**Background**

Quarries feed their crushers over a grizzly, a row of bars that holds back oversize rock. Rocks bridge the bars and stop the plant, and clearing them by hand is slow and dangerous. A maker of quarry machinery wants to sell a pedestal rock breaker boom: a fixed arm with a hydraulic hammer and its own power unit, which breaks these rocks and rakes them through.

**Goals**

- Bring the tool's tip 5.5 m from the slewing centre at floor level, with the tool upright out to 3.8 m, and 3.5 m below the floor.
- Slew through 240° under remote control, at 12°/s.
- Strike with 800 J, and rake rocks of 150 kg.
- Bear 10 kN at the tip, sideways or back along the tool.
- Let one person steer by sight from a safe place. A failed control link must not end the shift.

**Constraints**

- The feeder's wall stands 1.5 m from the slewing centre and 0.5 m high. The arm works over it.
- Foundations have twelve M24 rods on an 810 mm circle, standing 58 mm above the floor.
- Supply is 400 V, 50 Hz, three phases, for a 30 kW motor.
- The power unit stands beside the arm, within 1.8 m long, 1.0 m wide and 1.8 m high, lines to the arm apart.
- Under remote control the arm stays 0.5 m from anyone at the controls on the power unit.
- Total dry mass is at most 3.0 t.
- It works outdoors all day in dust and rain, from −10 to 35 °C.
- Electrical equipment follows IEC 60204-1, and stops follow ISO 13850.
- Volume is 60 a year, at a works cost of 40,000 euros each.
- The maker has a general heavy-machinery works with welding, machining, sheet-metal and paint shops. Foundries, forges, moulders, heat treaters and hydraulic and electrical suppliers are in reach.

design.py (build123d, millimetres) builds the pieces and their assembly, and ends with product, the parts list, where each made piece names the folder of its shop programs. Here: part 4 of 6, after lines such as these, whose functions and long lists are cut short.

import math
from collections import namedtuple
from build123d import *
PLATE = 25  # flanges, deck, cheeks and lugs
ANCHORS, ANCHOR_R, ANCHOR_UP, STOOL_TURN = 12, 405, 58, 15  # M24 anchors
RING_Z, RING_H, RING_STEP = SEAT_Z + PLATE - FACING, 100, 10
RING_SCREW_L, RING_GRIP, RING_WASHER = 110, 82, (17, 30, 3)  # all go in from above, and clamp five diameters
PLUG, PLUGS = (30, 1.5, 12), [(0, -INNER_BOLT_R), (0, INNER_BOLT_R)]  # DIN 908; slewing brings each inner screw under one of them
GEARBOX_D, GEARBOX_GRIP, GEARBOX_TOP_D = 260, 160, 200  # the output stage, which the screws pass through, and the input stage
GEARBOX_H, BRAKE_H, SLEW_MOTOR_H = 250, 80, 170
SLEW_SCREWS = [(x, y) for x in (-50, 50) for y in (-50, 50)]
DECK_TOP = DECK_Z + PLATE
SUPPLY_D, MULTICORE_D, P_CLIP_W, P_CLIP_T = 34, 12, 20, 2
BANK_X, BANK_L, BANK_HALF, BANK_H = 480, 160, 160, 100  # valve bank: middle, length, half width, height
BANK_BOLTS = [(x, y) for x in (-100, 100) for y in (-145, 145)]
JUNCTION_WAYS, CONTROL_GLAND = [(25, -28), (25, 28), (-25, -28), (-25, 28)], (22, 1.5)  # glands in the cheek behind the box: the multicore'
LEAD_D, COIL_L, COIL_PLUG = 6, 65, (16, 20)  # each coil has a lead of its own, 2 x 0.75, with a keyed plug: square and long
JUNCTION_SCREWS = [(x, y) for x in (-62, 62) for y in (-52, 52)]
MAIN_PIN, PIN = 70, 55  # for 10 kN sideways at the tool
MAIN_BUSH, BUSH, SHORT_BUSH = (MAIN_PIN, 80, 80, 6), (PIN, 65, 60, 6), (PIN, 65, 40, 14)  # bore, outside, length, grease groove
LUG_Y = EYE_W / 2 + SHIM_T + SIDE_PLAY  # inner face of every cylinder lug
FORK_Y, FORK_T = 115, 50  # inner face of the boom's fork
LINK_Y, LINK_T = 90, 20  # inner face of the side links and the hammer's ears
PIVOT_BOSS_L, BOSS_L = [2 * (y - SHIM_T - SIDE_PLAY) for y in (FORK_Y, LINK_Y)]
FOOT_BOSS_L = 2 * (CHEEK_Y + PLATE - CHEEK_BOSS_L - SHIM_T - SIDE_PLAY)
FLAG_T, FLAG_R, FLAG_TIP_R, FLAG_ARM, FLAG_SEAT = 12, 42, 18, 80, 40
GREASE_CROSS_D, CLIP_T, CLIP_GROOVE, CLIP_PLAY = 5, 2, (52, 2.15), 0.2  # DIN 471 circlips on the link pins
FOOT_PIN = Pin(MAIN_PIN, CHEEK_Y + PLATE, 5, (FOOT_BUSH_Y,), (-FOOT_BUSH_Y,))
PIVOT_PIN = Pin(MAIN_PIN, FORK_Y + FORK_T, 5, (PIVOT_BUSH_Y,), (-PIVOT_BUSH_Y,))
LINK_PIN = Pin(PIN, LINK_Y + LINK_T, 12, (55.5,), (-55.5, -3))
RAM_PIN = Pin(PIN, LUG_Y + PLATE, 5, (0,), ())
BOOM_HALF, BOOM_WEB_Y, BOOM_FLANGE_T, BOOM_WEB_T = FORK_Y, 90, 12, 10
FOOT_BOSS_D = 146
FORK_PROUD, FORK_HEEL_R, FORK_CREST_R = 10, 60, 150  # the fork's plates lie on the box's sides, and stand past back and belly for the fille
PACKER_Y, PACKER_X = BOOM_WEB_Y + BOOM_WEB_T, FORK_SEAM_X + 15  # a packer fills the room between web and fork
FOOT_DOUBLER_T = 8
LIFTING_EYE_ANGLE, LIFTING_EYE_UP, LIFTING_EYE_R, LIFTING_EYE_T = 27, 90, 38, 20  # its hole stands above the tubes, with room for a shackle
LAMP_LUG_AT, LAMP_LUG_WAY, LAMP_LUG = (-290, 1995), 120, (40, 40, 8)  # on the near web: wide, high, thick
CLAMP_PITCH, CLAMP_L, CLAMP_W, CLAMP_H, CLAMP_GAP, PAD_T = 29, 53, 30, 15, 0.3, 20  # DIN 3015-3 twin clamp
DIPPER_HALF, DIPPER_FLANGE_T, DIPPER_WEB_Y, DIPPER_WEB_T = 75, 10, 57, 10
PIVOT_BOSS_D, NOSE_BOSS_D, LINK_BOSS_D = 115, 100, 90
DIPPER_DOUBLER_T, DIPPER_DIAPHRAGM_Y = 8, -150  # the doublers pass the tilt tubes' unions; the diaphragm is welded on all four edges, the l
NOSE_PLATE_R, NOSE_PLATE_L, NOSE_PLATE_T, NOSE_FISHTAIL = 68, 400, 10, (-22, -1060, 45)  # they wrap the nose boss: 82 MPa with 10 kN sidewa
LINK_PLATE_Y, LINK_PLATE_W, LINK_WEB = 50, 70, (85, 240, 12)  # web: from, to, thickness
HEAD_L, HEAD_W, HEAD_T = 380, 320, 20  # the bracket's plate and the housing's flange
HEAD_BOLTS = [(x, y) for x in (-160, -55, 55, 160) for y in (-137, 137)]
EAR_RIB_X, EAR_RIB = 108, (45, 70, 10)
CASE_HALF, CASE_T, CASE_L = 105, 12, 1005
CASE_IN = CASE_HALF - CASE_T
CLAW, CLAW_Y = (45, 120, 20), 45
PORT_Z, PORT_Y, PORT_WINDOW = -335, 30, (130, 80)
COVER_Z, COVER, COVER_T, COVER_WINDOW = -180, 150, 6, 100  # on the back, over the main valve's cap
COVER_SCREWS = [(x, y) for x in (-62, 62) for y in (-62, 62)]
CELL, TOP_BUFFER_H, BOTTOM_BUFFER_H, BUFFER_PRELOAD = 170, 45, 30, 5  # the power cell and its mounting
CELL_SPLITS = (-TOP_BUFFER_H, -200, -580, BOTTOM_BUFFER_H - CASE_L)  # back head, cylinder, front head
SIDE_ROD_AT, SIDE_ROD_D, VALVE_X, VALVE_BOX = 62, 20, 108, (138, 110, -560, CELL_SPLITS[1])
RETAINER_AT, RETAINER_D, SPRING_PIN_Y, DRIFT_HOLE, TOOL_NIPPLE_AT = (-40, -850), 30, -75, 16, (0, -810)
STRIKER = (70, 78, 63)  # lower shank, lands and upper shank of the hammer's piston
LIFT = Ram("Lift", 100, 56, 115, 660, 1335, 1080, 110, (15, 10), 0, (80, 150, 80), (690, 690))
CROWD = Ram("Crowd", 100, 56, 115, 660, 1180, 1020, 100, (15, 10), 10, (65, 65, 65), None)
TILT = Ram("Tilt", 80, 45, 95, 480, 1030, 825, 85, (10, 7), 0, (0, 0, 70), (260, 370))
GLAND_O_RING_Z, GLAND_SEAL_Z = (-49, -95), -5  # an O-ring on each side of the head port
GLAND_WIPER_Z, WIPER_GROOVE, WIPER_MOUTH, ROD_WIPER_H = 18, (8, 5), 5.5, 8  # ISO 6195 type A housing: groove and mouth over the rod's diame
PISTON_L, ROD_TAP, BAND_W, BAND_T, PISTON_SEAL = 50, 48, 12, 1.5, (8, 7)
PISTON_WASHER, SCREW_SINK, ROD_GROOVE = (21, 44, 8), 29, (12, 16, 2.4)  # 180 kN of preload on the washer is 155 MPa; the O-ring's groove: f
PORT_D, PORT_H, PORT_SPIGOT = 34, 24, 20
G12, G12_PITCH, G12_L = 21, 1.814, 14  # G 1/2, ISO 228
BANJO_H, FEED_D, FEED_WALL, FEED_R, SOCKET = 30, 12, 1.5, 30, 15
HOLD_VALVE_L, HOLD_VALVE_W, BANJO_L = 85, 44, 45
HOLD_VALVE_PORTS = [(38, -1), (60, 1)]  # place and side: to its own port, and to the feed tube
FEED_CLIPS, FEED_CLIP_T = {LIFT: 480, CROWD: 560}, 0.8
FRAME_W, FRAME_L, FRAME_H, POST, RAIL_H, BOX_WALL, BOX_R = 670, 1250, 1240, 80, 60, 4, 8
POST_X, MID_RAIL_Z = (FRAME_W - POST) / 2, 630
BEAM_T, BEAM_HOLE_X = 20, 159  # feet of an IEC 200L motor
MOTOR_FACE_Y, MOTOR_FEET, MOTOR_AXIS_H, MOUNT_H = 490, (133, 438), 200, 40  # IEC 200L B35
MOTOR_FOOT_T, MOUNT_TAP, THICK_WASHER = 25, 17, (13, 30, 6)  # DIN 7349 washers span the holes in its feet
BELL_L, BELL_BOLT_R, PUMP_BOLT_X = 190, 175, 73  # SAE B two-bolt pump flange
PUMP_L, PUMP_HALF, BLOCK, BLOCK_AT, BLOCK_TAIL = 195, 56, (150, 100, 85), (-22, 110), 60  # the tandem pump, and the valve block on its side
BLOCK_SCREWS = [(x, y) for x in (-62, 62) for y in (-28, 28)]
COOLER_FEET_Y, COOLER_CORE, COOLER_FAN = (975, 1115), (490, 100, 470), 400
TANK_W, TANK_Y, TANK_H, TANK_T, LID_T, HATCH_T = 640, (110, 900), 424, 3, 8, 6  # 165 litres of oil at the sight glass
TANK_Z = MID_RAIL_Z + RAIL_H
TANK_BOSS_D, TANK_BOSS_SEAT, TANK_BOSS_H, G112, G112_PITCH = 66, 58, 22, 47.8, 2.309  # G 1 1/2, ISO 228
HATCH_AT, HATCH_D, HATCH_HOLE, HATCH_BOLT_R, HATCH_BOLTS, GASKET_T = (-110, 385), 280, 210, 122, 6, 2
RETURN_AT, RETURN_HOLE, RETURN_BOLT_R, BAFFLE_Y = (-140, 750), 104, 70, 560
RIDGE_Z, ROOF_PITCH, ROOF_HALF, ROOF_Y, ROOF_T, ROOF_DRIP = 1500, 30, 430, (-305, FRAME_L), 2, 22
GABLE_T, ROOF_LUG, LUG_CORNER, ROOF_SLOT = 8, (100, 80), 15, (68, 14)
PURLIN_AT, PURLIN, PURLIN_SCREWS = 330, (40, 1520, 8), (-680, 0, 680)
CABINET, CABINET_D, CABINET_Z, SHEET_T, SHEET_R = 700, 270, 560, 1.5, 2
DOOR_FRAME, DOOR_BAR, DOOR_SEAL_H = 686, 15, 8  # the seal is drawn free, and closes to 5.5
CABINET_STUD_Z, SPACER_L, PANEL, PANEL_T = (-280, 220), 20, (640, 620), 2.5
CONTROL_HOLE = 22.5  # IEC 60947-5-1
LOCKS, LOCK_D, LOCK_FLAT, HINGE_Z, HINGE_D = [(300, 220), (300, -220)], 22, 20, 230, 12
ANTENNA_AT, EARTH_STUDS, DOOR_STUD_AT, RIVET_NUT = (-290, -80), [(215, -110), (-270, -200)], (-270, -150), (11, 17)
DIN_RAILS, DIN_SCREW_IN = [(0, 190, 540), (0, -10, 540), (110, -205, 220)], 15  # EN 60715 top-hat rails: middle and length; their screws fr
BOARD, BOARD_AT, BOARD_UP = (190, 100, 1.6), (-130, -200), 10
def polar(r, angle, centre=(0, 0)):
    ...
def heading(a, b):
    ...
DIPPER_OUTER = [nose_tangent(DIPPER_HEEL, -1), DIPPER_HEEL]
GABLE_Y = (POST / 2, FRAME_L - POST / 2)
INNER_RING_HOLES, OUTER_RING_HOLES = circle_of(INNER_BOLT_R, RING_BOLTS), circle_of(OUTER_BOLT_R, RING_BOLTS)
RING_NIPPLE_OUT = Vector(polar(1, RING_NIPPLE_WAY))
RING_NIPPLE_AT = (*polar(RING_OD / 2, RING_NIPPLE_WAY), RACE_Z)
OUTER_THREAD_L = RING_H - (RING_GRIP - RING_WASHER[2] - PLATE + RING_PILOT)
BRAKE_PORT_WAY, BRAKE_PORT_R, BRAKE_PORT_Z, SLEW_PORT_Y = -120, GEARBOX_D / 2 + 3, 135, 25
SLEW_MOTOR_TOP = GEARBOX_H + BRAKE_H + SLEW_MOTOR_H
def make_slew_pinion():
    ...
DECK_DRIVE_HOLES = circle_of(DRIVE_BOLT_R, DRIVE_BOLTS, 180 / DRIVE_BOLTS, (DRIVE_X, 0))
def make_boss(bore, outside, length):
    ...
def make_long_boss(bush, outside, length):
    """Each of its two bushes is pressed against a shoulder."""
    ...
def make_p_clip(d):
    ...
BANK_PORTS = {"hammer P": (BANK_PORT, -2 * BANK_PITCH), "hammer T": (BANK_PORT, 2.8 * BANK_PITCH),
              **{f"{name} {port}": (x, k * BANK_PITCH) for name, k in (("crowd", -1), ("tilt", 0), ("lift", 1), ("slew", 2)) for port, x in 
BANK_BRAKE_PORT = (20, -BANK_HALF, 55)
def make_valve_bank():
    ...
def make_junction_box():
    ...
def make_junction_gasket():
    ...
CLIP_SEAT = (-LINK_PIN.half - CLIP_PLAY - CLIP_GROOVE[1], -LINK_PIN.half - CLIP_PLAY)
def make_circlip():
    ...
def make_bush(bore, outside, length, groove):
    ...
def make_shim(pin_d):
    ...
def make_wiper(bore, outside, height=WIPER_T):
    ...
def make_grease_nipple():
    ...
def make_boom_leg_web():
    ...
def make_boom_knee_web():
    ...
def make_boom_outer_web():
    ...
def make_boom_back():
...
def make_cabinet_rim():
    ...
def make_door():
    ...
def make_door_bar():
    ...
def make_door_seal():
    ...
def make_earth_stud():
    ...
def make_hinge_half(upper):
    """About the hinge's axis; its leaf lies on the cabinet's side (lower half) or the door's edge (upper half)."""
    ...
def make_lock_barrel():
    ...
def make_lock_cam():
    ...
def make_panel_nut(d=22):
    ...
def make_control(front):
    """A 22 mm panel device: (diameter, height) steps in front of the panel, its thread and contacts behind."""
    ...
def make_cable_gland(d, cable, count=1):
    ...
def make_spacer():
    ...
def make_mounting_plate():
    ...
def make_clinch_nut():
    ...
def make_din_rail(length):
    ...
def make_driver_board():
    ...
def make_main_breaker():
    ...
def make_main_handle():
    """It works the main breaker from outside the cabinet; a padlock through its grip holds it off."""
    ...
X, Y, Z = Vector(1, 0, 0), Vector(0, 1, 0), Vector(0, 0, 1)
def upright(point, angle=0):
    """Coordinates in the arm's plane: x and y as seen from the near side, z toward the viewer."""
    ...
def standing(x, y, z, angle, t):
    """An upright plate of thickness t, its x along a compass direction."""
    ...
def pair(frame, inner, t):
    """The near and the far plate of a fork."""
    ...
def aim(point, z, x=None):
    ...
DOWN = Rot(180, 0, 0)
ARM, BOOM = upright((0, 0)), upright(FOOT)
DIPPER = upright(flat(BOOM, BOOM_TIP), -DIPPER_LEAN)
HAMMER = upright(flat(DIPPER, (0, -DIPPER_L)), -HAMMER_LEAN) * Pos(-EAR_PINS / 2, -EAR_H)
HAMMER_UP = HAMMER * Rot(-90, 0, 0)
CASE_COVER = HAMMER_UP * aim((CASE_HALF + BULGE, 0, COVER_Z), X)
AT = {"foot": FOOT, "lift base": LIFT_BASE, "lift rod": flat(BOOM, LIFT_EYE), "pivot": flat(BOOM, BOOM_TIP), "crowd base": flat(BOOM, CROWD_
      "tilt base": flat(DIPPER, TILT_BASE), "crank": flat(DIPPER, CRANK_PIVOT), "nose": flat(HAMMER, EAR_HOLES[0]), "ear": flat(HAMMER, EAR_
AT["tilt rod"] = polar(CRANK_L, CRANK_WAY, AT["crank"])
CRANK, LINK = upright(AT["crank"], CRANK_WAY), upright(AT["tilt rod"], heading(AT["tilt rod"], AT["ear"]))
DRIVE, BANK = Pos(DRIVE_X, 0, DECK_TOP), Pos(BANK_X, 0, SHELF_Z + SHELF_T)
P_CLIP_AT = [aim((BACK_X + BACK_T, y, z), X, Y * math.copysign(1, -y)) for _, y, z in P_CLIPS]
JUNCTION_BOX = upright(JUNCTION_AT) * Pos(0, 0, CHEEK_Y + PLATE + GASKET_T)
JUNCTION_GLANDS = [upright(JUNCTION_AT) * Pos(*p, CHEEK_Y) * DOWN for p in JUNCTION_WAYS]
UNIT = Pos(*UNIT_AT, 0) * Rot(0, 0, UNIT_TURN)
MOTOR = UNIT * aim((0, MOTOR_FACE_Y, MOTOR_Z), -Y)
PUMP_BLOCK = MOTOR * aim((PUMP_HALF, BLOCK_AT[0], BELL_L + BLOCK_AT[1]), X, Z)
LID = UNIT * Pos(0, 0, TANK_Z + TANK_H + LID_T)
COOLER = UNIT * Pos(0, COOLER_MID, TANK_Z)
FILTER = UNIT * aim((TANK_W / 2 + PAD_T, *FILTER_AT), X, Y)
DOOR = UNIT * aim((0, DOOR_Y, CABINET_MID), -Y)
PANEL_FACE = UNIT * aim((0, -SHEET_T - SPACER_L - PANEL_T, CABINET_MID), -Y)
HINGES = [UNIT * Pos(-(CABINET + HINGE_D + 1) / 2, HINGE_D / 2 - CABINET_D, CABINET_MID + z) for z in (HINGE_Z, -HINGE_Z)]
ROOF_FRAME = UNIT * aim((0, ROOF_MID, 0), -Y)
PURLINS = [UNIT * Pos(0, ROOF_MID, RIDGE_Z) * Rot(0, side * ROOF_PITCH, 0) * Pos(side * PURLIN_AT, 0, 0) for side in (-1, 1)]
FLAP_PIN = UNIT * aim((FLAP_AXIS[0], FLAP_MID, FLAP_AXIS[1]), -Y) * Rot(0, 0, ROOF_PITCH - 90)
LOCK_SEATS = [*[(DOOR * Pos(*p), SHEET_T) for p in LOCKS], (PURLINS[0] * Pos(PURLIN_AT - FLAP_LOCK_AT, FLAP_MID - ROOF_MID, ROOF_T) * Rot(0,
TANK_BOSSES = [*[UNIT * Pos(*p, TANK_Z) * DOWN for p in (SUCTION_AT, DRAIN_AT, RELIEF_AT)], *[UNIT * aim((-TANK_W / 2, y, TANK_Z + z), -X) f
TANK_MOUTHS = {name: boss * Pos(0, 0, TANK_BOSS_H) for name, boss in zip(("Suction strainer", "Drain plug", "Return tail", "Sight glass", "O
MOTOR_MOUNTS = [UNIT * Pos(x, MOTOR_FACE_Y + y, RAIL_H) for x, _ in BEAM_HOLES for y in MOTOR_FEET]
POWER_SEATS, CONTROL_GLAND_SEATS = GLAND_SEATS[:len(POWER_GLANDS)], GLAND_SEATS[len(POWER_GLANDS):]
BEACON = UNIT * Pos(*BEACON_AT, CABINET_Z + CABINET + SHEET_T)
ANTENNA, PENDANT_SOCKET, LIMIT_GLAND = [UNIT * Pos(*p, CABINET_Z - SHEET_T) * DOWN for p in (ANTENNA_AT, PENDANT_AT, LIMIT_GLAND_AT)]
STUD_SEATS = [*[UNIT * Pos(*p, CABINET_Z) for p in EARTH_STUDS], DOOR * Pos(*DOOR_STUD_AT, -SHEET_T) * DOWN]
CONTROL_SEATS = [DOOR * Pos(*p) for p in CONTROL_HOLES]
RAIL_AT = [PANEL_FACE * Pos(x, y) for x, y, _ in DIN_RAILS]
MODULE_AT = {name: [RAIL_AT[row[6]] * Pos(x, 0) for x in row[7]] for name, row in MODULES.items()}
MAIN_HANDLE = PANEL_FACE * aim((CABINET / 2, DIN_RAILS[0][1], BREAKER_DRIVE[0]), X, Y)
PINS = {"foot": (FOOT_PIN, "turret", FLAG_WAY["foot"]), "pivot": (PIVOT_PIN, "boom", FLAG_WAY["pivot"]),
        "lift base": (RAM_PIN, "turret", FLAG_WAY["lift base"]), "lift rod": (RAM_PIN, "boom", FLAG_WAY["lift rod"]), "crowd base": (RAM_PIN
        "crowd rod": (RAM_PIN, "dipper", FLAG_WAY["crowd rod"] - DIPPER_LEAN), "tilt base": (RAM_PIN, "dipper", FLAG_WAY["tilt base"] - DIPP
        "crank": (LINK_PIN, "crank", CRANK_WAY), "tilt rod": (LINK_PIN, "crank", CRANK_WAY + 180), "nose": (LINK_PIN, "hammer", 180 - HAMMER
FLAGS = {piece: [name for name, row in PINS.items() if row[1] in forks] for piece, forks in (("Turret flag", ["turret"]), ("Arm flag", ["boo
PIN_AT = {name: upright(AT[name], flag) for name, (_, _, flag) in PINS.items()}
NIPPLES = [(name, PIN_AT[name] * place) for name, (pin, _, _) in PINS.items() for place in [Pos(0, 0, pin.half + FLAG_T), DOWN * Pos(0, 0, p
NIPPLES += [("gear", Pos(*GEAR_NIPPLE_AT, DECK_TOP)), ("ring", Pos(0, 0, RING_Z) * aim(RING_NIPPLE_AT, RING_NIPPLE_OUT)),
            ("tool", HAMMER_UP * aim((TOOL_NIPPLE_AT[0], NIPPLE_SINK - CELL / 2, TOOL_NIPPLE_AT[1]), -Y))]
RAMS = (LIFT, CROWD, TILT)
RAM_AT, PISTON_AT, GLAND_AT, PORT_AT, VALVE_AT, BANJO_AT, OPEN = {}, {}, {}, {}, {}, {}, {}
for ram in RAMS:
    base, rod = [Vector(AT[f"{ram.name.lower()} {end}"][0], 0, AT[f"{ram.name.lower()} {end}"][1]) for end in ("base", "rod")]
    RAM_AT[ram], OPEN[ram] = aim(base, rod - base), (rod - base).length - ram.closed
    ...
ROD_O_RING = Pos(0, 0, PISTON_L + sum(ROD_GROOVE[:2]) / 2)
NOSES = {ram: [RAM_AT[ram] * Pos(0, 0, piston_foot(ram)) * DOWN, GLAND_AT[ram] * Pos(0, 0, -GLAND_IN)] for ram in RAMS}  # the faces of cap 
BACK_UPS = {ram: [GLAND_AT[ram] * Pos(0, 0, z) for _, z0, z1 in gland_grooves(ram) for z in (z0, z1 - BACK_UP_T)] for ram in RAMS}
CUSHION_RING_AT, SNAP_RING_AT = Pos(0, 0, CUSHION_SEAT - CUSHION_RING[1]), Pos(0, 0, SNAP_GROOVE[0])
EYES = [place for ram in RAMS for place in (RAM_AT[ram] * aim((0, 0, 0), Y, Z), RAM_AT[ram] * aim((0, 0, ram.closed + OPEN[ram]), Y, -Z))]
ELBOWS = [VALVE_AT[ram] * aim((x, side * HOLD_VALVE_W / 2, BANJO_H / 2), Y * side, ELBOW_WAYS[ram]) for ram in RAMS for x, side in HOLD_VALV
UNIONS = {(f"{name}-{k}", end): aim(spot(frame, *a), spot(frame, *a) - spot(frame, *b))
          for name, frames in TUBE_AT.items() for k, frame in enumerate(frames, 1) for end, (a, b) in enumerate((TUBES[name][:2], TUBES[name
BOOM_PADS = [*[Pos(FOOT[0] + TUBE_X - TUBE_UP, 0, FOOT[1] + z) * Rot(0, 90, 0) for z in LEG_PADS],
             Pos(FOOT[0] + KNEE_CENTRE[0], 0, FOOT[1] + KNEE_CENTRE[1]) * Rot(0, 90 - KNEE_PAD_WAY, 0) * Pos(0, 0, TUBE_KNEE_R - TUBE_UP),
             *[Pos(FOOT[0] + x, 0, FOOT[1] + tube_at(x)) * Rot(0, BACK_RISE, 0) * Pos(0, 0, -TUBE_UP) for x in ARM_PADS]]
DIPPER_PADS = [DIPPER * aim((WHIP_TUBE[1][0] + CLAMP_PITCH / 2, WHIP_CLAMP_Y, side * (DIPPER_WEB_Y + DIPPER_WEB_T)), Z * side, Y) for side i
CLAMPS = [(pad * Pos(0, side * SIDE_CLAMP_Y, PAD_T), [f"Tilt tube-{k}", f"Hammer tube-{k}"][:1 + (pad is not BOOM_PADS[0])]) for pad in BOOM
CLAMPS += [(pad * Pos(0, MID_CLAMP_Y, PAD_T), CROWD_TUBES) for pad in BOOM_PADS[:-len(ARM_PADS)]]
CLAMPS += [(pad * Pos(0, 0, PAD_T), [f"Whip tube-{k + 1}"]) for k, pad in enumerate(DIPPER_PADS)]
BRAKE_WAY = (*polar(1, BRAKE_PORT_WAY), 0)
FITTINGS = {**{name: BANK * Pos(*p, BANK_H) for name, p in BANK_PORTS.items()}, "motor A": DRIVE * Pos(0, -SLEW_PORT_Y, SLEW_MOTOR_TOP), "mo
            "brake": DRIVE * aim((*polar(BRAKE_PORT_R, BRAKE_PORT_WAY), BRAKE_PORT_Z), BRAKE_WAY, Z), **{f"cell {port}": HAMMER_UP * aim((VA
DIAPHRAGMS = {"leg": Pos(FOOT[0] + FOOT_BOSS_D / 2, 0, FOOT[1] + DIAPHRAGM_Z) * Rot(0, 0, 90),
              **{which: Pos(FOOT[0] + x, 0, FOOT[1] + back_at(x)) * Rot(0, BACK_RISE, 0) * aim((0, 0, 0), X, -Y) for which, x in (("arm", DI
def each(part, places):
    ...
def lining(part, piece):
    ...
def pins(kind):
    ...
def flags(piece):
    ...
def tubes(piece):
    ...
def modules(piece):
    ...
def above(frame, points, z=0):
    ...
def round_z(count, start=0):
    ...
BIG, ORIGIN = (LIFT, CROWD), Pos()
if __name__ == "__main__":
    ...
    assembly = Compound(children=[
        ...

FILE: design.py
        DRIVE * make_slew_pinion(),  # Slew pinion-1
        *each(make_cap_screw(16, GEARBOX_GRIP + 20), above(ORIGIN, DECK_DRIVE_HOLES, DECK_TOP + GEARBOX_GRIP)),  # Screw M16x180
        BANK * make_valve_bank(),  # Valve bank-1
        *each(make_bolt(10, 25), above(BANK, BANK_BOLTS, 12)),  # Bolt M10x25
        JUNCTION_BOX * make_junction_box(),  # Junction box-1
        JUNCTION_BOX * Pos(0, 0, -GASKET_T) * make_junction_gasket(),  # Junction gasket-1
        *each(make_cable_gland(CONTROL_GLAND[0], LEAD_D, 3), JUNCTION_GLANDS[1:]),  # Triple gland
        *each(make_cap_screw(6, 25), above(JUNCTION_BOX, JUNCTION_SCREWS, 10)),  # Screw M6x25
        *each(make_p_clip(SUPPLY_D), P_CLIP_AT[:2]),  # Hose clip
        P_CLIP_AT[2] * make_p_clip(MULTICORE_D),  # Cable clip-1

        *each(make_boom_leg_web(), pair(BOOM, BOOM_WEB_Y, BOOM_WEB_T)),  # Boom leg web
        *each(make_boom_knee_web(), pair(BOOM, BOOM_WEB_Y, BOOM_WEB_T)),  # Boom knee web
        *each(make_boom_outer_web(), pair(BOOM, BOOM_WEB_Y, BOOM_WEB_T)),  # Boom outer web
        BOOM * make_boom_back(),  # Boom back-1
        BOOM * make_boom_belly(),  # Boom belly-1
        DIAPHRAGMS["leg"] * make_diaphragm("leg"),  # Leg diaphragm-1
        DIAPHRAGMS["arm"] * make_diaphragm("arm"),  # Arm diaphragm-1
        DIAPHRAGMS["fork"] * make_diaphragm("fork"),  # Fork diaphragm-1
        DIAPHRAGMS["end"] * make_diaphragm("end"),  # Boom end plate-1
        BOOM * make_long_boss(MAIN_BUSH, FOOT_BOSS_D, FOOT_BOSS_L),  # Foot boss-1
        *each(make_foot_doubler(), pair(BOOM, BOOM_WEB_Y + BOOM_WEB_T, FOOT_DOUBLER_T)),  # Foot doubler
        *each(make_fork_packer(), pair(BOOM, PACKER_Y, FORK_Y - PACKER_Y)),  # Fork packer
        *each(make_boom_fork(), pair(BOOM, FORK_Y, FORK_T)),  # Boom fork
        *each(make_lift_lug(), pair(BOOM, LUG_Y, PLATE)),  # Lift lug
        *each(make_crowd_lug(), pair(BOOM, LUG_Y, PLATE)),  # Crowd lug
        BOOM * Pos(*KNEE_CENTRE, -LIFTING_EYE_T / 2) * Rot(0, 0, LIFTING_EYE_ANGLE) * make_lifting_eye(),  # Lifting eye-1
        BOOM * standing(*LAMP_LUG_AT, BOOM_WEB_Y + BOOM_WEB_T, LAMP_LUG_WAY, LAMP_LUG[2]) * make_lamp_lug(),  # Lamp lug-1
        *each(make_boom_pad(), BOOM_PADS[:-1]),  # Boom pad
        BOOM_PADS[-1] * Pos(0, 0, FORK_PROUD) * make_boom_pad(PAD_T - FORK_PROUD),  # Fork pad-1
        *tubes("Hammer tube"),  # Hammer tube
        *tubes("Tilt tube"),  # Tilt tube
        *tubes("Crowd tube"),  # Crowd tube
        *tubes("Raised crowd tube"),  # Raised crowd tube
        *tubes("Whip tube"),  # Whip tube
        *each(make_tube_union(), UNIONS.values()),  # Tube union
        *each(make_clamp_half(), [place * half for place, _ in CLAMPS for half in (ORIGIN, Pos(0, 0, 2 * CLAMP_H) * DOWN)]),  # Clamp half
        *each(make_bolt(8, 40), [place * Pos(0, 0, 2 * CLAMP_H) for place, _ in CLAMPS]),  # Bolt M8x40

        *each(make_dipper_web(), pair(DIPPER, DIPPER_WEB_Y, DIPPER_WEB_T)),  # Dipper web
        DIPPER * make_dipper_inner_flange(),  # Dipper inner flange-1
        DIPPER * Pos(*DIPPER_OUTER[0]) * Rot(0, 0, heading(*DIPPER_OUTER)) * Rot(-90, 0, 0) * make_dipper_outer_flange(),  # Dipper outer flange-1
        DIPPER * Pos(0, DIPPER_DIAPHRAGM_Y) * Rot(-90, 0, 0) * make_dipper_diaphragm(),  # Dipper diaphragm-1
        *each(make_dipper_doubler(), pair(DIPPER, DIPPER_WEB_Y + DIPPER_WEB_T, DIPPER_DOUBLER_T)),  # Dipper doubler
        *each(make_nose_plate(), pair(DIPPER, DIPPER_WEB_Y + DIPPER_WEB_T, NOSE_PLATE_T)),  # Nose plate
        *each(make_tail_plate(), pair(DIPPER, LUG_Y, PLATE)),  # Tail plate
        DIPPER * make_long_boss(MAIN_BUSH, PIVOT_BOSS_D, PIVOT_BOSS_L),  # Pivot boss-1
        upright(AT["nose"]) * make_long_boss(BUSH, NOSE_BOSS_D, BOSS_L),  # Nose boss-1
        *each(make_long_boss(BUSH, LINK_BOSS_D, BOSS_L), [CRANK, upright(AT["ear"])]),  # Link boss
        *each(make_dipper_pad(), DIPPER_PADS),  # Dipper pad
        *each(make_side_link(), pair(CRANK, LINK_Y, LINK_T)),  # Side link
        *each(make_link_plate(), pair(LINK, LINK_PLATE_Y, LINK_T)),  # Link plate
        LINK * Rot(90, 0, 0) * Pos(0, 0, -LINK_WEB[2] / 2) * make_link_web(),  # Link web-1
        *each(make_boss(BUSH[1], LINK_BOSS_D, KNUCKLE_BOSS_L), pair(LINK, LUG_Y + KNUCKLE_BOSS_L / 2, 0)),  # Knuckle boss

        *pins(FOOT_PIN),  # Foot pin
        *pins(PIVOT_PIN),  # Pivot pin
        *pins(RAM_PIN),  # Cylinder pin
        *pins(LINK_PIN),  # Link pin
        *flags("Turret flag"),  # Turret flag
        *flags("Arm flag"),  # Arm flag
        *flags("Link flag"),  # Link flag
        *each(make_circlip(), [PIN_AT[name] * Pos(0, 0, CLIP_SEAT[1] - CLIP_T) for name in FLAGS["Link flag"]]),  # Circlip
        *each(make_bolt(12, 30), [*[PIN_AT[name] * Pos(FLAG_ARM, 0, row[0].half + FLAG_T) for name, row in PINS.items()], *above(MOTOR, PUMP_HOLES, BELL_L + 14)]),  # Bolt M12x30
        *each(make_grease_nipple(), [place for _, place in NIPPLES]),  # Grease nipple
        *lining(make_bush(*MAIN_BUSH), "Main bush"),  # Main bush
        *lining(make_bush(*BUSH), "Bush"),  # Bush
        *lining(make_bush(*SHORT_BUSH), "Short bush"),  # Short bush
        *lining(make_wiper(*MAIN_BUSH[:2]), "Main wiper"),  # Main wiper
        *lining(make_wiper(*BUSH[:2]), "Pin wiper"),  # Pin wiper
        *lining(make_shim(MAIN_PIN), "Main shim"),  # Main shim
        *lining(make_shim(PIN), "Shim"),  # Shim

        RAM_AT[LIFT] * make_barrel(LIFT),  # Lift barrel-1
        RAM_AT[CROWD] * make_barrel(CROWD),  # Crowd barrel-1
        RAM_AT[TILT] * make_barrel(TILT),  # Tilt barrel-1
        RAM_AT[CROWD] * make_barrel_collar(),  # Barrel collar-1
        RAM_AT[LIFT] * make_cap(LIFT),  # Lift cap-1
        RAM_AT[CROWD] * make_cap(CROWD),  # Crowd cap-1
        RAM_AT[TILT] * make_cap(TILT),  # Tilt cap-1
        *each(make_eye(), EYES),  # Cylinder eye
        PISTON_AT[LIFT] * Pos(0, 0, PISTON_L) * make_rod(LIFT),  # Lift rod-1
        PISTON_AT[CROWD] * Pos(0, 0, PISTON_L) * make_rod(CROWD),  # Crowd rod-1
        PISTON_AT[TILT] * Pos(0, 0, PISTON_L) * make_rod(TILT),  # Tilt rod-1
        *each(make_piston(LIFT), [PISTON_AT[ram] for ram in BIG]),  # Piston 100
        PISTON_AT[TILT] * make_piston(TILT),  # Piston 80-1
        *each(make_piston_seal(LIFT), [PISTON_AT[ram] * Pos(0, 0, PISTON_L / 2) for ram in BIG]),  # Piston seal 100
        PISTON_AT[TILT] * Pos(0, 0, PISTON_L / 2) * make_piston_seal(TILT),  # Piston seal 80-1
        *each(make_guide_ring(LIFT), [PISTON_AT[ram] * Pos(0, 0, z) for ram in BIG for z in PISTON_BANDS]),  # Guide ring 100
        *each(make_guide_ring(TILT), [PISTON_AT[TILT] * Pos(0, 0, z) for z in PISTON_BANDS]),  # Guide ring 80
        *each(make_o_ring(LIFT.rod - 5, 3), [PISTON_AT[ram] * ROD_O_RING for ram in BIG]),  # Rod O-ring 100
        PISTON_AT[TILT] * ROD_O_RING * make_o_ring(TILT.rod - 5, 3),  # Rod O-ring 80-1
        *each(make_ring(*PISTON_WASHER), [PISTON_AT[ram] * Pos(0, 0, SCREW_SEAT_Z) * DOWN for ram in RAMS]),  # Piston washer
        *each(make_cap_screw(20, 100), [PISTON_AT[ram] * Pos(0, 0, SCREW_SEAT_Z - PISTON_WASHER[2]) * DOWN for ram in RAMS]),  # Screw M20x100
        *each(make_gland(LIFT), [GLAND_AT[ram] for ram in BIG]),  # Gland 100
        GLAND_AT[TILT] * make_gland(TILT),  # Gland 80-1
        *each(make_o_ring(LIFT.bore - 9, 5), [GLAND_AT[ram] * Pos(0, 0, z) for ram in BIG for z in GLAND_O_RING_Z]),  # Gland O-ring 100
        *each(make_o_ring(TILT.bore - 9, 5), [GLAND_AT[TILT] * Pos(0, 0, z) for z in GLAND_O_RING_Z]),  # Gland O-ring 80
        *each(make_back_up_ring(LIFT), [place for ram in BIG for place in BACK_UPS[ram]]),  # Back-up ring 100
        *each(make_back_up_ring(TILT), BACK_UPS[TILT]),  # Back-up ring 80
        *each(make_cushion_ring(LIFT), [nose * CUSHION_RING_AT for ram in BIG for nose in NOSES[ram]]),  # Cushion ring 100
        *each(make_cushion_ring(TILT), [nose * CUSHION_RING_AT for nose in NOSES[TILT]]),  # Cushion ring 80
        *each(make_snap_ring(LIFT), [nose * SNAP_RING_AT for ram in BIG for nose in NOSES[ram]]),  # Snap ring 100
        *each(make_snap_ring(TILT), [nose * SNAP_RING_AT for nose in NOSES[TILT]]),  # Snap ring 80
        *each(make_u_cup(LIFT.rod, LIFT.rod + LIFT.seal[0], LIFT.seal[1]), [GLAND_AT[ram] * Pos(0, 0, GLAND_SEAL_Z + ram.seal[1] + 1) * DOWN for ram in BIG]),  # Rod seal 100
        GLAND_AT[TILT] * Pos(0, 0, GLAND_SEAL_Z + TILT.seal[1] + 1) * DOWN * make_u_cup(TILT.rod, TILT.rod + TILT.seal[0], TILT.seal[1]),  # Rod seal 80-1
        *each(make_rod_wiper(LIFT), [GLAND_AT[ram] * Pos(0, 0, GLAND_WIPER_Z) for ram in BIG]),  # Rod wiper 100
        GLAND_AT[TILT] * Pos(0, 0, GLAND_WIPER_Z) * make_rod_wiper(TILT),  # Rod wiper 80-1
        *each(make_port(), [port for ram in RAMS for port in PORT_AT[ram]]),  # Port
        *each(make_holding_valve(), VALVE_AT.values()),  # Holding valve
        *each(make_banjo(), BANJO_AT.values()),  # Banjo
        *each(make_hollow_bolt(), [*[port * Pos(0, 0, PORT_H + BANJO_H) for ram in RAMS for port in PORT_AT[ram]], *[elbow * Pos(0, 0, BANJO_H) for elbow in ELBOWS]]),  # Hollow bolt
        RAM_AT[LIFT] * make_tube(feed_line(LIFT), FEED_D, FEED_WALL, FEED_R),  # Lift feed tube-1
        RAM_AT[CROWD] * make_tube(feed_line(CROWD), FEED_D, FEED_WALL, FEED_R),  # Crowd feed tube-1
        RAM_AT[TILT] * make_tube(feed_line(TILT), FEED_D, FEED_WALL, FEED_R),  # Tilt feed tube-1
        *each(make_feed_clip(), [RAM_AT[ram] * Pos(0, 0, z) * Rot(0, 0, ram.ways[1]) for ram, z in FEED_CLIPS.items()]),  # Feed clip
        *each(make_hose_elbow(), ELBOWS),  # Hose elbow
        *each(make_hose_fitting(), FITTINGS.values()),  # Hose fitting

        HAMMER_UP * make_bracket_plate(),  # Bracket plate-1
        *each(make_ear(), pair(HAMMER, LINK_Y, LINK_T)),  # Ear
        *each(make_ear_rib(), [HAMMER_UP * standing(x, side * (LINK_Y + LINK_T), HEAD_T, side * 90, EAR_RIB[2]) for side in (-1, 1) for x in (-EAR_RIB_X, EAR_RIB_X)]),  # Ear rib
        *each(make_bolt(20, 70), above(HAMMER_UP, HEAD_BOLTS, HEAD_T)),  # Bolt M20x70
        HAMMER_UP * Pos(0, 0, -HEAD_T) * make_case_flange(),  # Case flange-1
        *each(make_case_side(), pair(HAMMER, CASE_IN, CASE_T)),  # Case side
        HAMMER_UP * standing(CASE_T / 2 - CASE_HALF, 0, 0, 90, CASE_T) * make_case_front(),  # Case front-1
        HAMMER * make_case_back(),  # Case back-1
        CASE_COVER * make_case_cover(),  # Case cover-1
        HAMMER_UP * Pos(0, 0, -CASE_L - PLATE) * make_case_sole(),  # Case sole-1
        *each(make_claw(), [HAMMER * Pos(CASE_HALF, -CASE_L, y - CLAW[2] / 2) for y in (CLAW_Y, -CLAW_Y)]),  # Claw
        *each(make_wear_pad("side"), pair(HAMMER, CELL / 2, CASE_IN - CELL / 2)),  # Side wear pad
        HAMMER_UP * standing(-(CELL / 2 + CASE_IN) / 2, 0, 0, 90, CASE_IN - CELL / 2) * make_wear_pad("front"),  # Front wear pad-1
        HAMMER_UP * standing((CELL / 2 + CASE_IN) / 2, 0, 0, 90, CASE_IN - CELL / 2) * make_wear_pad("back"),  # Back wear pad-1
        HAMMER_UP * Pos(0, 0, -TOP_BUFFER_H) * make_top_buffer(),  # Top buffer-1
        HAMMER_UP * Pos(0, 0, -CASE_L) * make_bottom_buffer(),  # Bottom buffer-1
        HAMMER_UP * make_back_head(),  # Back head-1
        HAMMER_UP * aim((0, 25 - CELL / 2, GAS_VALVE_AT[1]), -Y) * make_gas_valve(),  # Gas valve-1
        HAMMER_UP * make_hammer_cylinder(),  # Hammer cylinder-1
        HAMMER_UP * Pos(VALVE_X, 0) * make_main_valve(),  # Main valve-1
        HAMMER_UP * Pos(VALVE_X, 0) * make_valve_cap(),  # Valve cap-1
        HAMMER_UP * make_seal_retainer(),  # Seal retainer-1
        *each(make_u_cup(STRIKER[0], STRIKER[0] + 15, 10), [HAMMER_UP * Pos(0, 0, z) for z in OIL_SEAL_Z]),  # Lower packing
        *each(make_u_cup(STRIKER[2], STRIKER[2] + 15, 10), [HAMMER_UP * Pos(0, 0, TOP_SEAL_Z[0] + 11) * DOWN, HAMMER_UP * Pos(0, 0, TOP_SEAL_Z[1])]),  # Upper packing
        HAMMER_UP * make_hammer_piston(),  # Hammer piston-1
        HAMMER_UP * make_front_head(),  # Front head-1
        HAMMER_UP * make_tool_bush("shank"),  # Shank bush-1
        HAMMER_UP * make_tool_bush("front"),  # Front bush-1
        HAMMER_UP * aim((RETAINER_AT[0], 0, RETAINER_AT[1]), Y) * make_tool_retainer(),  # Tool retainer-1
        HAMMER_UP * aim((5 - CELL / 2, SPRING_PIN_Y, RETAINER_AT[1]), X) * make_spring_pin(),  # Spring pin-1
        *each(make_side_rod(), above(HAMMER_UP, SIDE_RODS)),  # Side rod
        HAMMER_UP * make_moil_point(),  # Moil point-1

        *each(make_box_section(RAIL_H, FRAME_W), [UNIT * aim((-FRAME_W / 2, y, z), X) for z in (RAIL_H / 2, FRAME_H - RAIL_H / 2) for y in GABLE_Y]),  # End rail
        *each(make_box_section(RAIL_H, FRAME_L - 2 * POST), [UNIT * aim((x, POST, z + RAIL_H / 2), Y, Z) for z in (0, MID_RAIL_Z, FRAME_H - RAIL_H) for x in (-POST_X, POST_X)]),  # Side rail
        *each(make_box_section(POST, POST_L, POST_TAPS), [UNIT * Pos(x, GABLE_Y[0], RAIL_H) for x in (-POST_X, POST_X)]),  # Front post
        *each(make_rivet_nut(), above(PANEL_FACE, CABINET_STUDS, -PANEL_T - SPACER_L - SHEET_T)),  # Rivet nut
        *each(make_box_section(POST, POST_L), [UNIT * Pos(x, GABLE_Y[1], RAIL_H) for x in (-POST_X, POST_X)]),  # Rear post
        *each(make_beam(), [*[UNIT * Pos(0, MOTOR_FACE_Y + y, RAIL_H - BEAM_T) for y in MOTOR_FEET], *[UNIT * Pos(0, y, TANK_Z - BEAM_T) for y in COOLER_FEET_Y]]),  # Beam
        *each(make_gable(), [UNIT * standing(0, y, 0, 0, GABLE_T) for y in GABLE_Y]),  # Gable
        *each(make_purlin(), [place * Pos(0, 0, -PURLIN[2]) for place in PURLINS]),  # Purlin
        ROOF_FRAME * make_roof(),  # Roof-1
        UNIT * aim((0, FLAP_MID, 0), -Y) * make_roof_flap(),  # Roof flap-1
        FLAP_PIN * make_flap_hinge(False),  # Roof hinge leaf-1
        FLAP_PIN * make_flap_hinge(True),  # Flap hinge leaf-1
        PURLINS[0] * standing(PURLIN[0] / 2 - 6, FLAP_MID - ROOF_MID, 0, 90, PURLIN[2]) * make_keeper(),  # Keeper-1
        *each(make_bolt(8, 12), [*[PURLINS[side > 0] * Pos(0, y, ROOF_T) for side, y in ROOF_SCREWS], *above(PANEL_FACE, CABINET_STUDS)]),  # Bolt M8x12
        UNIT * aim((0, TANK_MID, TANK_Z), -Y) * make_tank_shell(),  # Tank shell-1
        *each(make_tank_end(), [UNIT * standing(0, y, TANK_Z, 0, TANK_T) for y in (TANK_Y[0] + 8, TANK_Y[1] - 8)]),  # Tank end
        UNIT * standing(0, BAFFLE_Y, TANK_Z, 0, TANK_T) * make_baffle(),  # Baffle-1
        LID * Pos(0, 0, -LID_T) * make_tank_lid(),  # Tank lid-1
        *each(make_tank_boss(), TANK_BOSSES),  # Tank boss
        FILTER * Pos(0, 0, -PAD_T) * make_filter_pad(),  # Filter pad-1
        LID * Pos(*HATCH_AT) * make_hatch_gasket(),  # Hatch gasket-1
        LID * Pos(*HATCH_AT, GASKET_T) * make_hatch(),  # Hatch-1
        LID * Pos(*RETURN_AT) * make_return_filter(),  # Return filter-1
        FILTER * make_pressure_filter(),  # Pressure filter-1

        *each(make_bolt(8, 16), [*above(LID * Pos(*HATCH_AT), HATCH_HOLES, GASKET_T + HATCH_T), *[place * Pos(0, 0, P_CLIP_T) for place in P_CLIP_AT], *above(CASE_COVER, COVER_SCREWS, COVER_T)]),  # Bolt M8x16
        *each(make_bolt(8, 20), [*above(LID * Pos(*RETURN_AT), RETURN_HOLES, 10), *above(FILTER, FILTER_HOLES, 10)]),  # Bolt M8x20
        TANK_MOUTHS["Suction strainer"] * make_tank_fitting([(68, 60), (54, 40)], (44, 160)),  # Suction strainer-1
        TANK_MOUTHS["Drain plug"] * make_tank_fitting([]),  # Drain plug-1
        TANK_MOUTHS["Return tail"] * make_tank_fitting([(42, 45)], (36, 90)),  # Return tail-1
        TANK_MOUTHS["Sight glass"] * make_tank_fitting([(40, 3)]),  # Sight glass-1
        TANK_MOUTHS["Oil heater"] * make_tank_fitting([(70, 40)], (38, 350)),  # Oil heater-1
        TANK_MOUTHS["Breather"] * make_tank_fitting([(30, 15), (76, 45)], (40, 80)),  # Breather-1
        TANK_MOUTHS["Level switch"] * make_tank_fitting([(40, 35)], (26, 220)),  # Level switch-1
        COOLER * make_oil_cooler(),  # Oil cooler-1
        *each(make_bolt(12, 25), above(COOLER, COOLER_HOLES, 8)),  # Bolt M12x25
        *each(make_motor_mount(), MOTOR_MOUNTS),  # Motor mount
        *each(make_ring(*THICK_WASHER), [mount * Pos(0, 0, MOUNT_H + MOTOR_FOOT_T) for mount in MOTOR_MOUNTS]),  # Thick washer
        *each(make_bolt(12, 45), [mount * Pos(0, 0, MOUNT_H + MOTOR_FOOT_T + THICK_WASHER[2]) for mount in MOTOR_MOUNTS]),  # Bolt M12x45
        MOTOR * make_pump_motor(),  # Pump motor-1
        MOTOR * make_pump_motor_rotor(),  # Pump motor rotor-1
        MOTOR * make_coupling(),  # Coupling-1
        MOTOR * make_bell_housing(),  # Bell housing-1
        *each(make_bolt(16, 60), above(MOTOR, BELL_HOLES, 16)),  # Bolt M16x60
        *each(make_nut(16), [p * DOWN for p in above(MOTOR, BELL_HOLES, -18)]),  # Nut M16
        MOTOR * make_gear_pump(),  # Gear pump-1
        MOTOR * make_gear_pump_shaft(),  # Gear pump shaft-1
        PUMP_BLOCK * make_pump_valve_block(),  # Pump valve block-1
        *each(make_cap_screw(10, BLOCK[2] + 15), above(PUMP_BLOCK, BLOCK_SCREWS, BLOCK[2])),  # Screw M10x100

        UNIT * Pos(0, 0, CABINET_MID) * Rot(0, 0, 180) * make_cabinet_shell(),  # Cabinet shell-1
        UNIT * Pos(0, 0, CABINET_Z + CABINET) * make_cabinet_top(),  # Cabinet top-1
        UNIT * Pos(0, 0, CABINET_Z - SHEET_T) * make_cabinet_floor(),  # Cabinet floor-1
        UNIT * aim((0, SHEET_T - CABINET_D, CABINET_MID), -Y) * make_cabinet_rim(),  # Cabinet rim-1
        UNIT * Pos(0, DOOR_Y, CABINET_MID) * make_door(),  # Door-1
        *each(make_door_bar(), [DOOR * turn * aim((-DOOR_FRAME / 2, (DOOR_FRAME - DOOR_BAR) / 2, -SHEET_T - DOOR_BAR / 2), X) for turn in round_z(4)]),  # Door bar
        DOOR * Pos(0, 0, -SHEET_T - DOOR_BAR - DOOR_SEAL_H) * make_door_seal(),  # Door seal-1
        *each(make_earth_stud(), STUD_SEATS),  # Earth stud
        ANTENNA * make_control([(34, 8), (14, 70)]),  # Antenna-1
        PENDANT_SOCKET * make_control([(34, 8), (26, 22)]),  # Pendant socket-1
        *each(make_hinge_half(False), HINGES),  # Hinge pin half
        *each(make_hinge_half(True), HINGES),  # Hinge door half
        *each(make_lock_barrel(), [seat for seat, _ in LOCK_SEATS]),  # Lock barrel
        *each(make_lock_cam(), [seat for seat, _ in LOCK_SEATS]),  # Lock cam
        *each(make_panel_nut(), [seat * Pos(0, 0, -t - 5) for seat, t in LOCK_SEATS]),  # Lock nut
        *each(make_control([(30, 6), (26, 10)]), CONTROL_SEATS[:2]),  # Red lamp
        CONTROL_SEATS[2] * make_control([(30, 9), (23, 7)]),  # Reset button-1
        CONTROL_SEATS[3] * make_control([(30, 6), (26, 10)]),  # Green lamp-1
        CONTROL_SEATS[4] * make_control([(52, 8), (30, 16)]),  # Selector-1
        CONTROL_SEATS[5] * make_ring(CONTROL_HOLE, 60, 1),  # Stop legend-1
        CONTROL_SEATS[5] * Pos(0, 0, 1) * make_control([(30, 10), (20, 10), (40, 12)]),  # Emergency stop-1
        CONTROL_SEATS[6] * make_control([(30, 9), (23, 4)]),  # Start button-1
        CONTROL_SEATS[7] * make_control([(30, 9), (23, 4)]),  # Stop button-1
        BEACON * make_control([(34, 12), (16, 110), (42, 45)]),  # Beacon-1
        *each(make_cable_gland(32, 22), POWER_SEATS),  # Power gland
        *each(make_cable_gland(CONTROL_GLAND[0], MULTICORE_D), [*CONTROL_GLAND_SEATS, JUNCTION_GLANDS[0]]),  # Control gland
        LIMIT_GLAND * make_cable_gland(CONTROL_GLAND[0], LEAD_D, 2),  # Twin gland-1
        *each(make_panel_nut(32), [seat * Pos(0, 0, -SHEET_T - 5) for seat in POWER_SEATS]),  # Gland nut
        *each(make_panel_nut(), [seat * Pos(0, 0, -SHEET_T - 5) for seat in (*CONTROL_SEATS, BEACON, *CONTROL_GLAND_SEATS, ANTENNA, PENDANT_SOCKET, LIMIT_GLAND, MAIN_HANDLE)]),  # Panel nut
        *each(make_spacer(), above(PANEL_FACE, CABINET_STUDS, -PANEL_T - SPACER_L)),  # Spacer
        PANEL_FACE * Pos(0, 0, -PANEL_T) * make_mounting_plate(),  # Mounting plate-1
        *each(make_clinch_nut(), [p * DOWN for p in above(PANEL_FACE, PANEL_TAPS, -PANEL_T)]),  # Clinch nut
        *each(make_din_rail(DIN_RAILS[0][2]), RAIL_AT[:2]),  # DIN rail
        RAIL_AT[2] * make_din_rail(DIN_RAILS[2][2]),  # Short DIN rail-1
        *each(make_cap_screw(4, 6), above(PANEL_FACE, PANEL_TAPS, 1)),  # Screw M4x6
        *each(make_main_breaker(), MODULE_AT["Main breaker"]),  # Main breaker
        MAIN_HANDLE * make_main_handle(),  # Main handle-1
        *modules("Branch breaker"),  # Branch breaker
        *modules("Contactor"),  # Contactor
        *modules("Interlock"),  # Interlock
        *modules("Overload relay"),  # Overload relay
        *modules("Star-delta timer"),  # Star-delta timer
        *modules("Safety relay"),  # Safety relay
        *modules("Power supply"),  # Power supply
        *modules("Controller"),  # Controller
        *modules("Radio receiver"),  # Radio receiver
        *modules("Terminal row"),  # Terminal row
        *modules("Fan contactor"),  # Fan contactor
        *modules("Heater contactor"),  # Heater contactor
        *modules("Limit relay"),  # Limit relay
        *each(make_ring(3, 4.2, BOARD_UP), above(PANEL_FACE, PANEL_STANDOFFS, -PANEL_T)),  # Standoff
        PANEL_FACE * Pos(*BOARD_AT, BOARD_UP - PANEL_T) * make_driver_board(),  # Valve driver board-1
        *each(make_cap_screw(3, 6), above(PANEL_FACE, PANEL_STANDOFFS, BOARD_UP - PANEL_T + BOARD[2])),  # Screw M3x6
    ])

    # ============================================================ pieces
    S355, S235, DC01 = "structural steel S355", "mild steel S235", "steel DC01"
    RED, GREY, BLACK, PRIMER, ORANGE, LIGHT_GREY = "#e03434 paint", "#8c918e paint", "#2a2c33 paint", "#b07548 paint", "#e8582e paint", "#a9b2bd paint"

    def made(material, finish, names, **more):
        return {n: {"folder": n.lower().replace(" ", "_"), "material": material, "finish": finish, **more} for n in names.split(", ")}

    def bought(what, material, finish, grams, *threads):
        return {"bought": what, "material": material, "finish": finish, "grams": grams, **({"threads": list(threads)} if threads else {})}

    def thread(male, d, pitch, start, along, length):
        return {"male": male, "d": d, "pitch": pitch, "from": list(start), "to": list(Vector(start) + Vector(along) * length)}

    def oil_port(start, along):
        return thread(False, G12, G12_PITCH, start, along, G12_L + 1)

    def tank_fitting(what, finish, grams):
        return bought(what, "steel", finish, grams, thread(True, G112, G112_PITCH, (0, 0, 0), -Z, 20))

    def panel_device(what, finish, grams, d=22):
        return bought(what, "PA6", finish, grams, thread(True, d, 1.5, (0, 0, 0), -Z, 12))

    def panel_nut(what, d=22):
        return bought(what, "brass", "nickel", 10, thread(False, d, 1.5, (0, 0, 0), Z, 5))

    O = (0, 0, 0)
    RING = "slewing ring, four-point ball bearing 666 x 408 x 110 with ground outer pilot, inner teeth m12 z35 induction-hardened, sealed"
    SLEW_DRIVE = "slew drive: hydraulic orbital motor 200 cm3 175 bar with counterbalance valve, spring-applied disc brake, planetary gearbox 24:1 for 11 kN m, case-hardened pinion m12 z11"
    CELL_UNIT = "hydraulic hammer power cell (percussion cylinder, valve, heads and 68 mm tool), 800 J, 50 l/min at 140 bar, nitrogen 14 bar"
    MOTOR_UNIT, PUMP_UNIT = "IEC induction motor 200L B35, 30 kW 400 V 57 A, 1470 rpm, IP55, side terminal box", "tandem gear pump 36 + 27 cm3, 50 + 40 l/min, 250 bar, SAE B flange, with inlet elbow"
    HINGE_UNIT, LOCK_UNIT = "weld-on lift-off hinge 12 x 60 with leaves", "quarter-turn cabinet cam lock 22 x 23, cam 36, IP65"
    FLAP_HINGE_UNIT = "weld-on continuous hinge 50 x 1100"
    PU, STEEL = "polyurethane rubber (TPU) 93 Shore A", "alloy steel"
    pieces = {
        **made(S355, PRIMER, "Foot ring, Stool drum, Gusset"), "Stool flange": {"folder": "base_flange", "material": S355, "finish": PRIMER},
        **made(S355, GREY, "Base flange, Pedestal drum, Ring seat, Slew stop, Limit pad, Deck, Skirt, Skirt end, Slew dog, Cheek, Cheek boss, Cheek rib, Front plate, Back plate, Lift foot lug, Shelf, Shelf gusset"),
        **made(S355, RED, "Boom leg web, Boom knee web, Boom outer web, Boom back, Boom belly, Leg diaphragm, Arm diaphragm, Fork diaphragm, Boom end plate, Foot boss, Foot doubler"),
        **made(S355, RED, "Fork packer, Boom fork, Lift lug, Crowd lug, Lifting eye, Lamp lug, Boom pad, Fork pad"),
        **made(S355, RED, "Dipper web, Dipper inner flange, Dipper outer flange, Dipper diaphragm, Dipper doubler, Nose plate, Tail plate, Pivot boss, Nose boss, Dipper pad"),
        **made(S355, RED, "Case flange, Case side, Case front, Case back, Case cover, Case sole, Claw"),
        **made(S355, BLACK, "Side link, Link plate, Link web, Link boss, Knuckle boss, Bracket plate, Ear, Ear rib"),
        **made(S355, BLACK, "Lift barrel, Crowd barrel, Tilt barrel, Barrel collar, Lift cap, Crowd cap, Tilt cap, Cylinder eye, Port"),
        **made(S235, ORANGE, "Hammer tube, Tilt tube, Crowd tube, Raised crowd tube"), **made(S235, "zinc steel", "Whip tube"), **made(S235, BLACK, "Lift feed tube, Crowd feed tube, Tilt feed tube"),
        **made("alloy steel 42CrMo4", "blackened steel", "Foot pin, Pivot pin, Cylinder pin, Link pin"), **{name: {"folder": "pin_flag", "material": S355, "finish": paint} for name, paint in zip(FLAGS, (GREY, RED, BLACK))},
        **made("case-hardening steel 16MnCr5", "steel", "Main bush, Bush, Short bush"),
        **made("phosphor bronze", "bronze", "Main shim, Shim, Cushion ring 100, Cushion ring 80"), **made("acetal (POM)", "white plastic", "Side wear pad, Front wear pad, Back wear pad"),
        **made("steel C45", "chrome", "Lift rod, Crowd rod, Tilt rod"), **made("free-cutting steel 11SMnPb30", "steel", "Piston 100, Piston 80"), **made("cast iron", BLACK, "Gland 100, Gland 80"),
        **made(S235, RED, "End rail, Side rail, Front post, Rear post, Beam, Gable, Purlin, Keeper, Roof, Roof flap, Tank shell, Tank end, Baffle, Tank lid, Tank boss, Filter pad, Hatch"),
        **made(DC01, LIGHT_GREY, "Cabinet shell, Cabinet top, Cabinet floor, Cabinet rim, Door"), **made(S235, LIGHT_GREY, "Door bar"), **made("galvanised steel DX51D", "zinc steel", "Mounting plate"),
        **made("rubber NBR", "black rubber", "Hatch gasket, Junction gasket"), **made("FR4", "green", "Valve driver board"),
        **{f"Bolt {size}": {"bought": f"ISO4017 {size}"} for size in "M20x80 M20x70 M16x60 M12x45 M12x30 M12x25 M10x25 M8x40 M8x20 M8x16 M8x12".split()},  # class 8.8
        **{f"Screw {size}": {"bought": f"ISO4762 {size}"} for size in "M20x100 M16x180 M10x100 M6x25 M4x16 M4x6 M3x6".split()},  # class 12.9
        "Screw M16x110": {"bought": f"ISO4762 M16x{RING_SCREW_L}", "finish": "zinc steel"},  # class 10.9, zinc flake
        **{f"Nut M{d}": bought(f"nyloc lock nut M{d}, full height, ISO 7040 class 8", "steel", "zinc steel", grams, thread(False, d, pitch, O, Z, LOCK_NUT_H[d]))
           for d, pitch, grams in ((24, 3, 125), (20, 2.5, 70), (16, 2, 38))},
        **{f"Washer {size}": {"bought": f"ISO7089 {size}"} for size in ("M24", "M16")},  # 300 HV
        "Standoff": {"bought": "STANDOFF M3x10"}, "Clinch nut": {"bought": "CLINCH M4"}, "Earth stud": bought("weld-on earth stud M6 with nut and ring terminals", "steel", "copper", 12),
        "Thick washer": bought("heavy washer 13 x 30 x 6, DIN 7349", "steel", "zinc steel", 27),
        "Rivet nut": bought("rivet nut M8, thin head, grip 3 to 5", "steel", "zinc steel", 6, thread(False, 8, 1.25, (0, 0, -8), -Z, RIVET_NUT[1] - 8)),
        "Screw plug": bought("screw plug M30 x 1.5 with captive seal, DIN 908", "steel", "zinc steel", 85, thread(True, *PLUG[:2], O, -Z, PLUG[2])),
        **{name: bought(f"rubber-lined P-clip {d} x {P_CLIP_W}, M8, DIN 3016", "steel", "black rubber", grams) for name, d, grams in (("Hose clip", SUPPLY_D, 35), ("Cable clip", MULTICORE_D, 18))},
        "Anchor": bought("anchor rod M24 8.8, cast into the foundation (its end above the floor)", "steel", "zinc steel", 195, thread(True, 24, 3, O, Z, ANCHOR_UP)),
        "Slewing ring inner": bought(RING, STEEL, "blackened steel", 72000),
        "Slewing ring outer": bought(RING, STEEL, "blackened steel", 64000, thread(False, 10, 1, RING_NIPPLE_AT, -RING_NIPPLE_OUT, 9), *[thread(False, 16, 2, (*p, RING_STEP), Z, OUTER_THREAD_L) for p in OUTER_RING_HOLES]),
        "Slewing ring balls": bought(RING, "bearing steel", "steel", 3700), "Slewing ring seal": bought(RING, "rubber NBR", "black rubber", 60),
        "Slew gearbox": bought(SLEW_DRIVE, "cast iron", BLACK, 60000, oil_port((*polar(BRAKE_PORT_R, BRAKE_PORT_WAY), BRAKE_PORT_Z), -Vector(BRAKE_WAY)),
                               *[thread(False, 12, 1.75, (*p, GEARBOX_H), -Z, 24) for p in SLEW_SCREWS]),
        "Slew motor screw": bought(SLEW_DRIVE, STEEL, "blackened steel", 120, thread(True, 12, 1.75, (0, 0, -BRAKE_H - 4), -Z, 36)),
        "Slew brake": bought(SLEW_DRIVE, "cast iron", BLACK, 10000), "Slew motor": bought(SLEW_DRIVE, "cast iron", BLACK, 10500, *[oil_port((0, y, SLEW_MOTOR_TOP), -Z) for y in (-SLEW_PORT_Y, SLEW_PORT_Y)]),
        "Slew motor shaft": bought(SLEW_DRIVE, STEEL, "steel", 2100), "Slew pinion": bought(SLEW_DRIVE, STEEL, "steel", 35000),
        "Valve bank": bought("proportional valve bank without hand levers, inlet 100 l/min, relief 180 bar, 3 sections 60/40 l/min, slew section 32 l/min 175 bar, hammer section 50 l/min 140 bar, coils 24 V 1.2 A with keyed IP67 plugs", "cast iron", BLACK, 38000,
                             *[oil_port((*p, BANK_H), -Z) for p in BANK_PORTS.values()], oil_port(BANK_BRAKE_PORT, Y)),
        "Junction box": bought("junction box 150 x 130 x 70 IP66 with 18 terminals", "aluminium", "#3c4048 paint", 900),
        "Limit switch": bought("inductive proximity switch 52 x 30 x 14, range 10, 24 V, opens on metal, IP67, with oil-proof lead", "PBT-GF30", "black plastic", 40),
        "Door seal": bought("self-adhesive door seal strip 15 x 8, EPDM foam", "foam", "black foam", 150),
        "Tube union": bought("cutting-ring union 18L with hose swivel and ferrule", "steel", "zinc steel", 190), "Clamp half": bought("twin tube clamp half 18 mm, DIN 3015-3, aluminium", "aluminium", ORANGE, 40),
        "Hose fitting": bought("hose end G 1/2 male with captive seal, swivel and ferrule", "steel", "zinc steel", 210, thread(True, G12, G12_PITCH, O, -Z, G12_L)),
        "Hose elbow": bought("banjo hose end G 1/2 with sealing edges and ferrule", "steel", "zinc steel", 240),
        "Feed clip": {**bought("band clip 16 x 0.8 for a 115 barrel, with a stand-off loop for 12 mm tube", "stainless steel 304", BLACK, 50), "flexible": True},
        "Circlip": {**bought("circlip 55 x 2 for shafts, DIN 471", "spring steel", "blackened steel", 10), "flexible": True},
        "Grease nipple": bought("cone-head grease nipple M10 x 1, DIN 71412", "zinc steel", "zinc steel", 6, thread(True, 10, 1, O, -Z, 5.5)),
        "Main wiper": bought("pin dust seal 70 x 80 x 4, polyurethane", PU, "black rubber", 7), "Pin wiper": bought("pin dust seal 55 x 65 x 4, polyurethane", PU, "black rubber", 4),
        "Piston washer": bought("heavy washer 21 x 44 x 8, DIN 7349, hardened 300 HV", "steel", "blackened steel", 74),
        "Holding valve": bought("dual counterbalance valve G 1/2, banjo mounting with sealing edges, 60 l/min, 250 bar", "steel", BLACK, 880, *[oil_port((x, side * HOLD_VALVE_W / 2, BANJO_H / 2), Y * -side) for x, side in HOLD_VALVE_PORTS]),
        "Banjo": bought("banjo fitting G 1/2 with sealing edges and cutting ring 12L", "steel", BLACK, 190), "Hollow bolt": bought("banjo bolt G 1/2", "steel", "zinc steel", 120, thread(True, G12, G12_PITCH, (0, 0, 4 - BANJO_H), -Z, G12_L + 2)),
        **{name: bought(CELL_UNIT, STEEL, finish, grams) for name, finish, grams in (
            ("Main valve", "steel", 700), ("Seal retainer", "steel", 1700), ("Hammer piston", "steel", 16200), ("Shank bush", "steel", 2900), ("Front bush", "blackened steel", 5000),
            ("Tool retainer", "steel", 830), ("Spring pin", "blackened steel", 28), ("Moil point", "#6c6a6a steel", 29000))},
        "Back head": bought(CELL_UNIT, STEEL, BLACK, 25800, thread(False, 24, 1.5, (0, -CELL / 2, GAS_VALVE_AT[1]), Y, 25)), "Gas valve": bought(CELL_UNIT, "brass", "brass", 60, thread(True, 24, 1.5, O, Z, 12)),
        "Front head": bought(CELL_UNIT, STEEL, BLACK, 61000, *[thread(False, SIDE_ROD_D, 2.5, (*p, CELL_SPLITS[2]), -Z, 55) for p in SIDE_RODS],
                             thread(False, 10, 1, (TOOL_NIPPLE_AT[0], NIPPLE_SINK - CELL / 2, TOOL_NIPPLE_AT[1]), Y, 9)),
        "Side rod": bought(CELL_UNIT, STEEL, "blackened steel", 1570, thread(True, SIDE_ROD_D, 2.5, (0, 0, SIDE_ROD_END), Z, 60)),
        "Valve cap": bought(CELL_UNIT, STEEL, "blackened steel", 260, thread(True, SPOOL[0], 1.5, (0, 0, VALVE_BOX[3]), -Z, CAP_THREAD)),
        "Hammer cylinder": bought(CELL_UNIT, STEEL, BLACK, 80000, *[oil_port((VALVE_BOX[0], y, PORT_Z), -X) for y in (-PORT_Y, PORT_Y)], thread(False, SPOOL[0], 1.5, (VALVE_X, 0, VALVE_BOX[3]), -Z, CAP_THREAD + 3)),
        "Lower packing": bought(CELL_UNIT, PU, "blue", 18), "Upper packing": bought(CELL_UNIT, PU, "blue", 16),
        "Top buffer": bought("hammer top buffer, polyurethane", PU, "yellow plastic", 1600), "Bottom buffer": bought("hammer bottom buffer, polyurethane", PU, "yellow plastic", 880),
        "Pump motor": bought(MOTOR_UNIT, "cast iron", "#38485e paint", 165000), "Pump motor rotor": bought(MOTOR_UNIT, "steel", "steel", 70000),
        "Gear pump": bought(PUMP_UNIT, "cast iron", BLACK, 20000, *[thread(False, 10, 1.5, place, -X, 19) for place in PUMP_TAPS]), "Gear pump shaft": bought(PUMP_UNIT, STEEL, "steel", 2700),
        "Pump valve block": bought("pump-mounted valve block: pressure relief valve 200 bar 100 l/min, two check valves, unloading valve for the second section 24 V 1.2 A, pressure gauge 0-315 bar, test point", "steel", BLACK, 10500),
        "Coupling": bought("jaw coupling size 48, keyed bores 55 and 22.2", "cast iron", "blackened steel", 5200),
        "Bell housing": bought("bell housing 400 to SAE B", "aluminium", "aluminium", 7500, *[thread(False, 12, 1.75, (*p, BELL_L), -Z, 24) for p in PUMP_HOLES]),
        "Motor mount": bought("rubber mount 75 x 40, M12 stud and M12 nut", "steel with rubber NR", "black rubber", 420, thread(True, 12, 1.75, O, -Z, 18), thread(False, 12, 1.75, (0, 0, MOUNT_H), -Z, MOUNT_TAP)),
        "Oil cooler": bought("air-oil cooler, 12 kW of heat at 40 K, with thermostatic bypass valve and fan 400 V 250 W", "aluminium", BLACK, 30000), "Return filter": bought("tank-top return filter 160 l/min, 10 micron, with bypass", "aluminium", "aluminium", 2800),
        "Pressure filter": bought("pressure filter 110 l/min, 10 micron, 420 bar, with bypass", "steel", BLACK, 7500),
        "Suction strainer": tank_fitting("suction strainer G 1 1/2 with shut-off valve and hose tail", "zinc steel", 1900), "Drain plug": tank_fitting("magnetic drain plug G 1 1/2", "zinc steel", 480),
        "Return tail": tank_fitting("return diffuser G 1 1/2 with hose tail", "zinc steel", 1100),
        "Sight glass": tank_fitting("oil sight glass G 1 1/2 with thermometer", "aluminium", 140), "Oil heater": tank_fitting("screw-in oil heater G 1 1/2, 400 V 1000 W with thermostat and thermal fuse", "zinc steel", 1500),
        "Breather": tank_fitting("filler breather G 1 1/2", "black plastic", 260), "Level switch": tank_fitting("oil level and temperature switch G 1 1/2, 24 V 1 A: float contact, thermostats at 15, 45 and 75 C", "aluminium", 420),
        "Hinge pin half": bought(HINGE_UNIT, S235, LIGHT_GREY, 48), "Hinge door half": bought(HINGE_UNIT, S235, LIGHT_GREY, 30),
        "Roof hinge leaf": bought(FLAP_HINGE_UNIT, S235, RED, 650), "Flap hinge leaf": bought(FLAP_HINGE_UNIT, S235, RED, 520),
        "Lock barrel": bought(LOCK_UNIT, "zinc die-cast", "chrome", 55, thread(True, LOCK_D, 1.5, O, -Z, 20)), "Lock cam": bought(LOCK_UNIT, "zinc steel", "blackened steel", 55), "Lock nut": panel_nut(LOCK_UNIT),
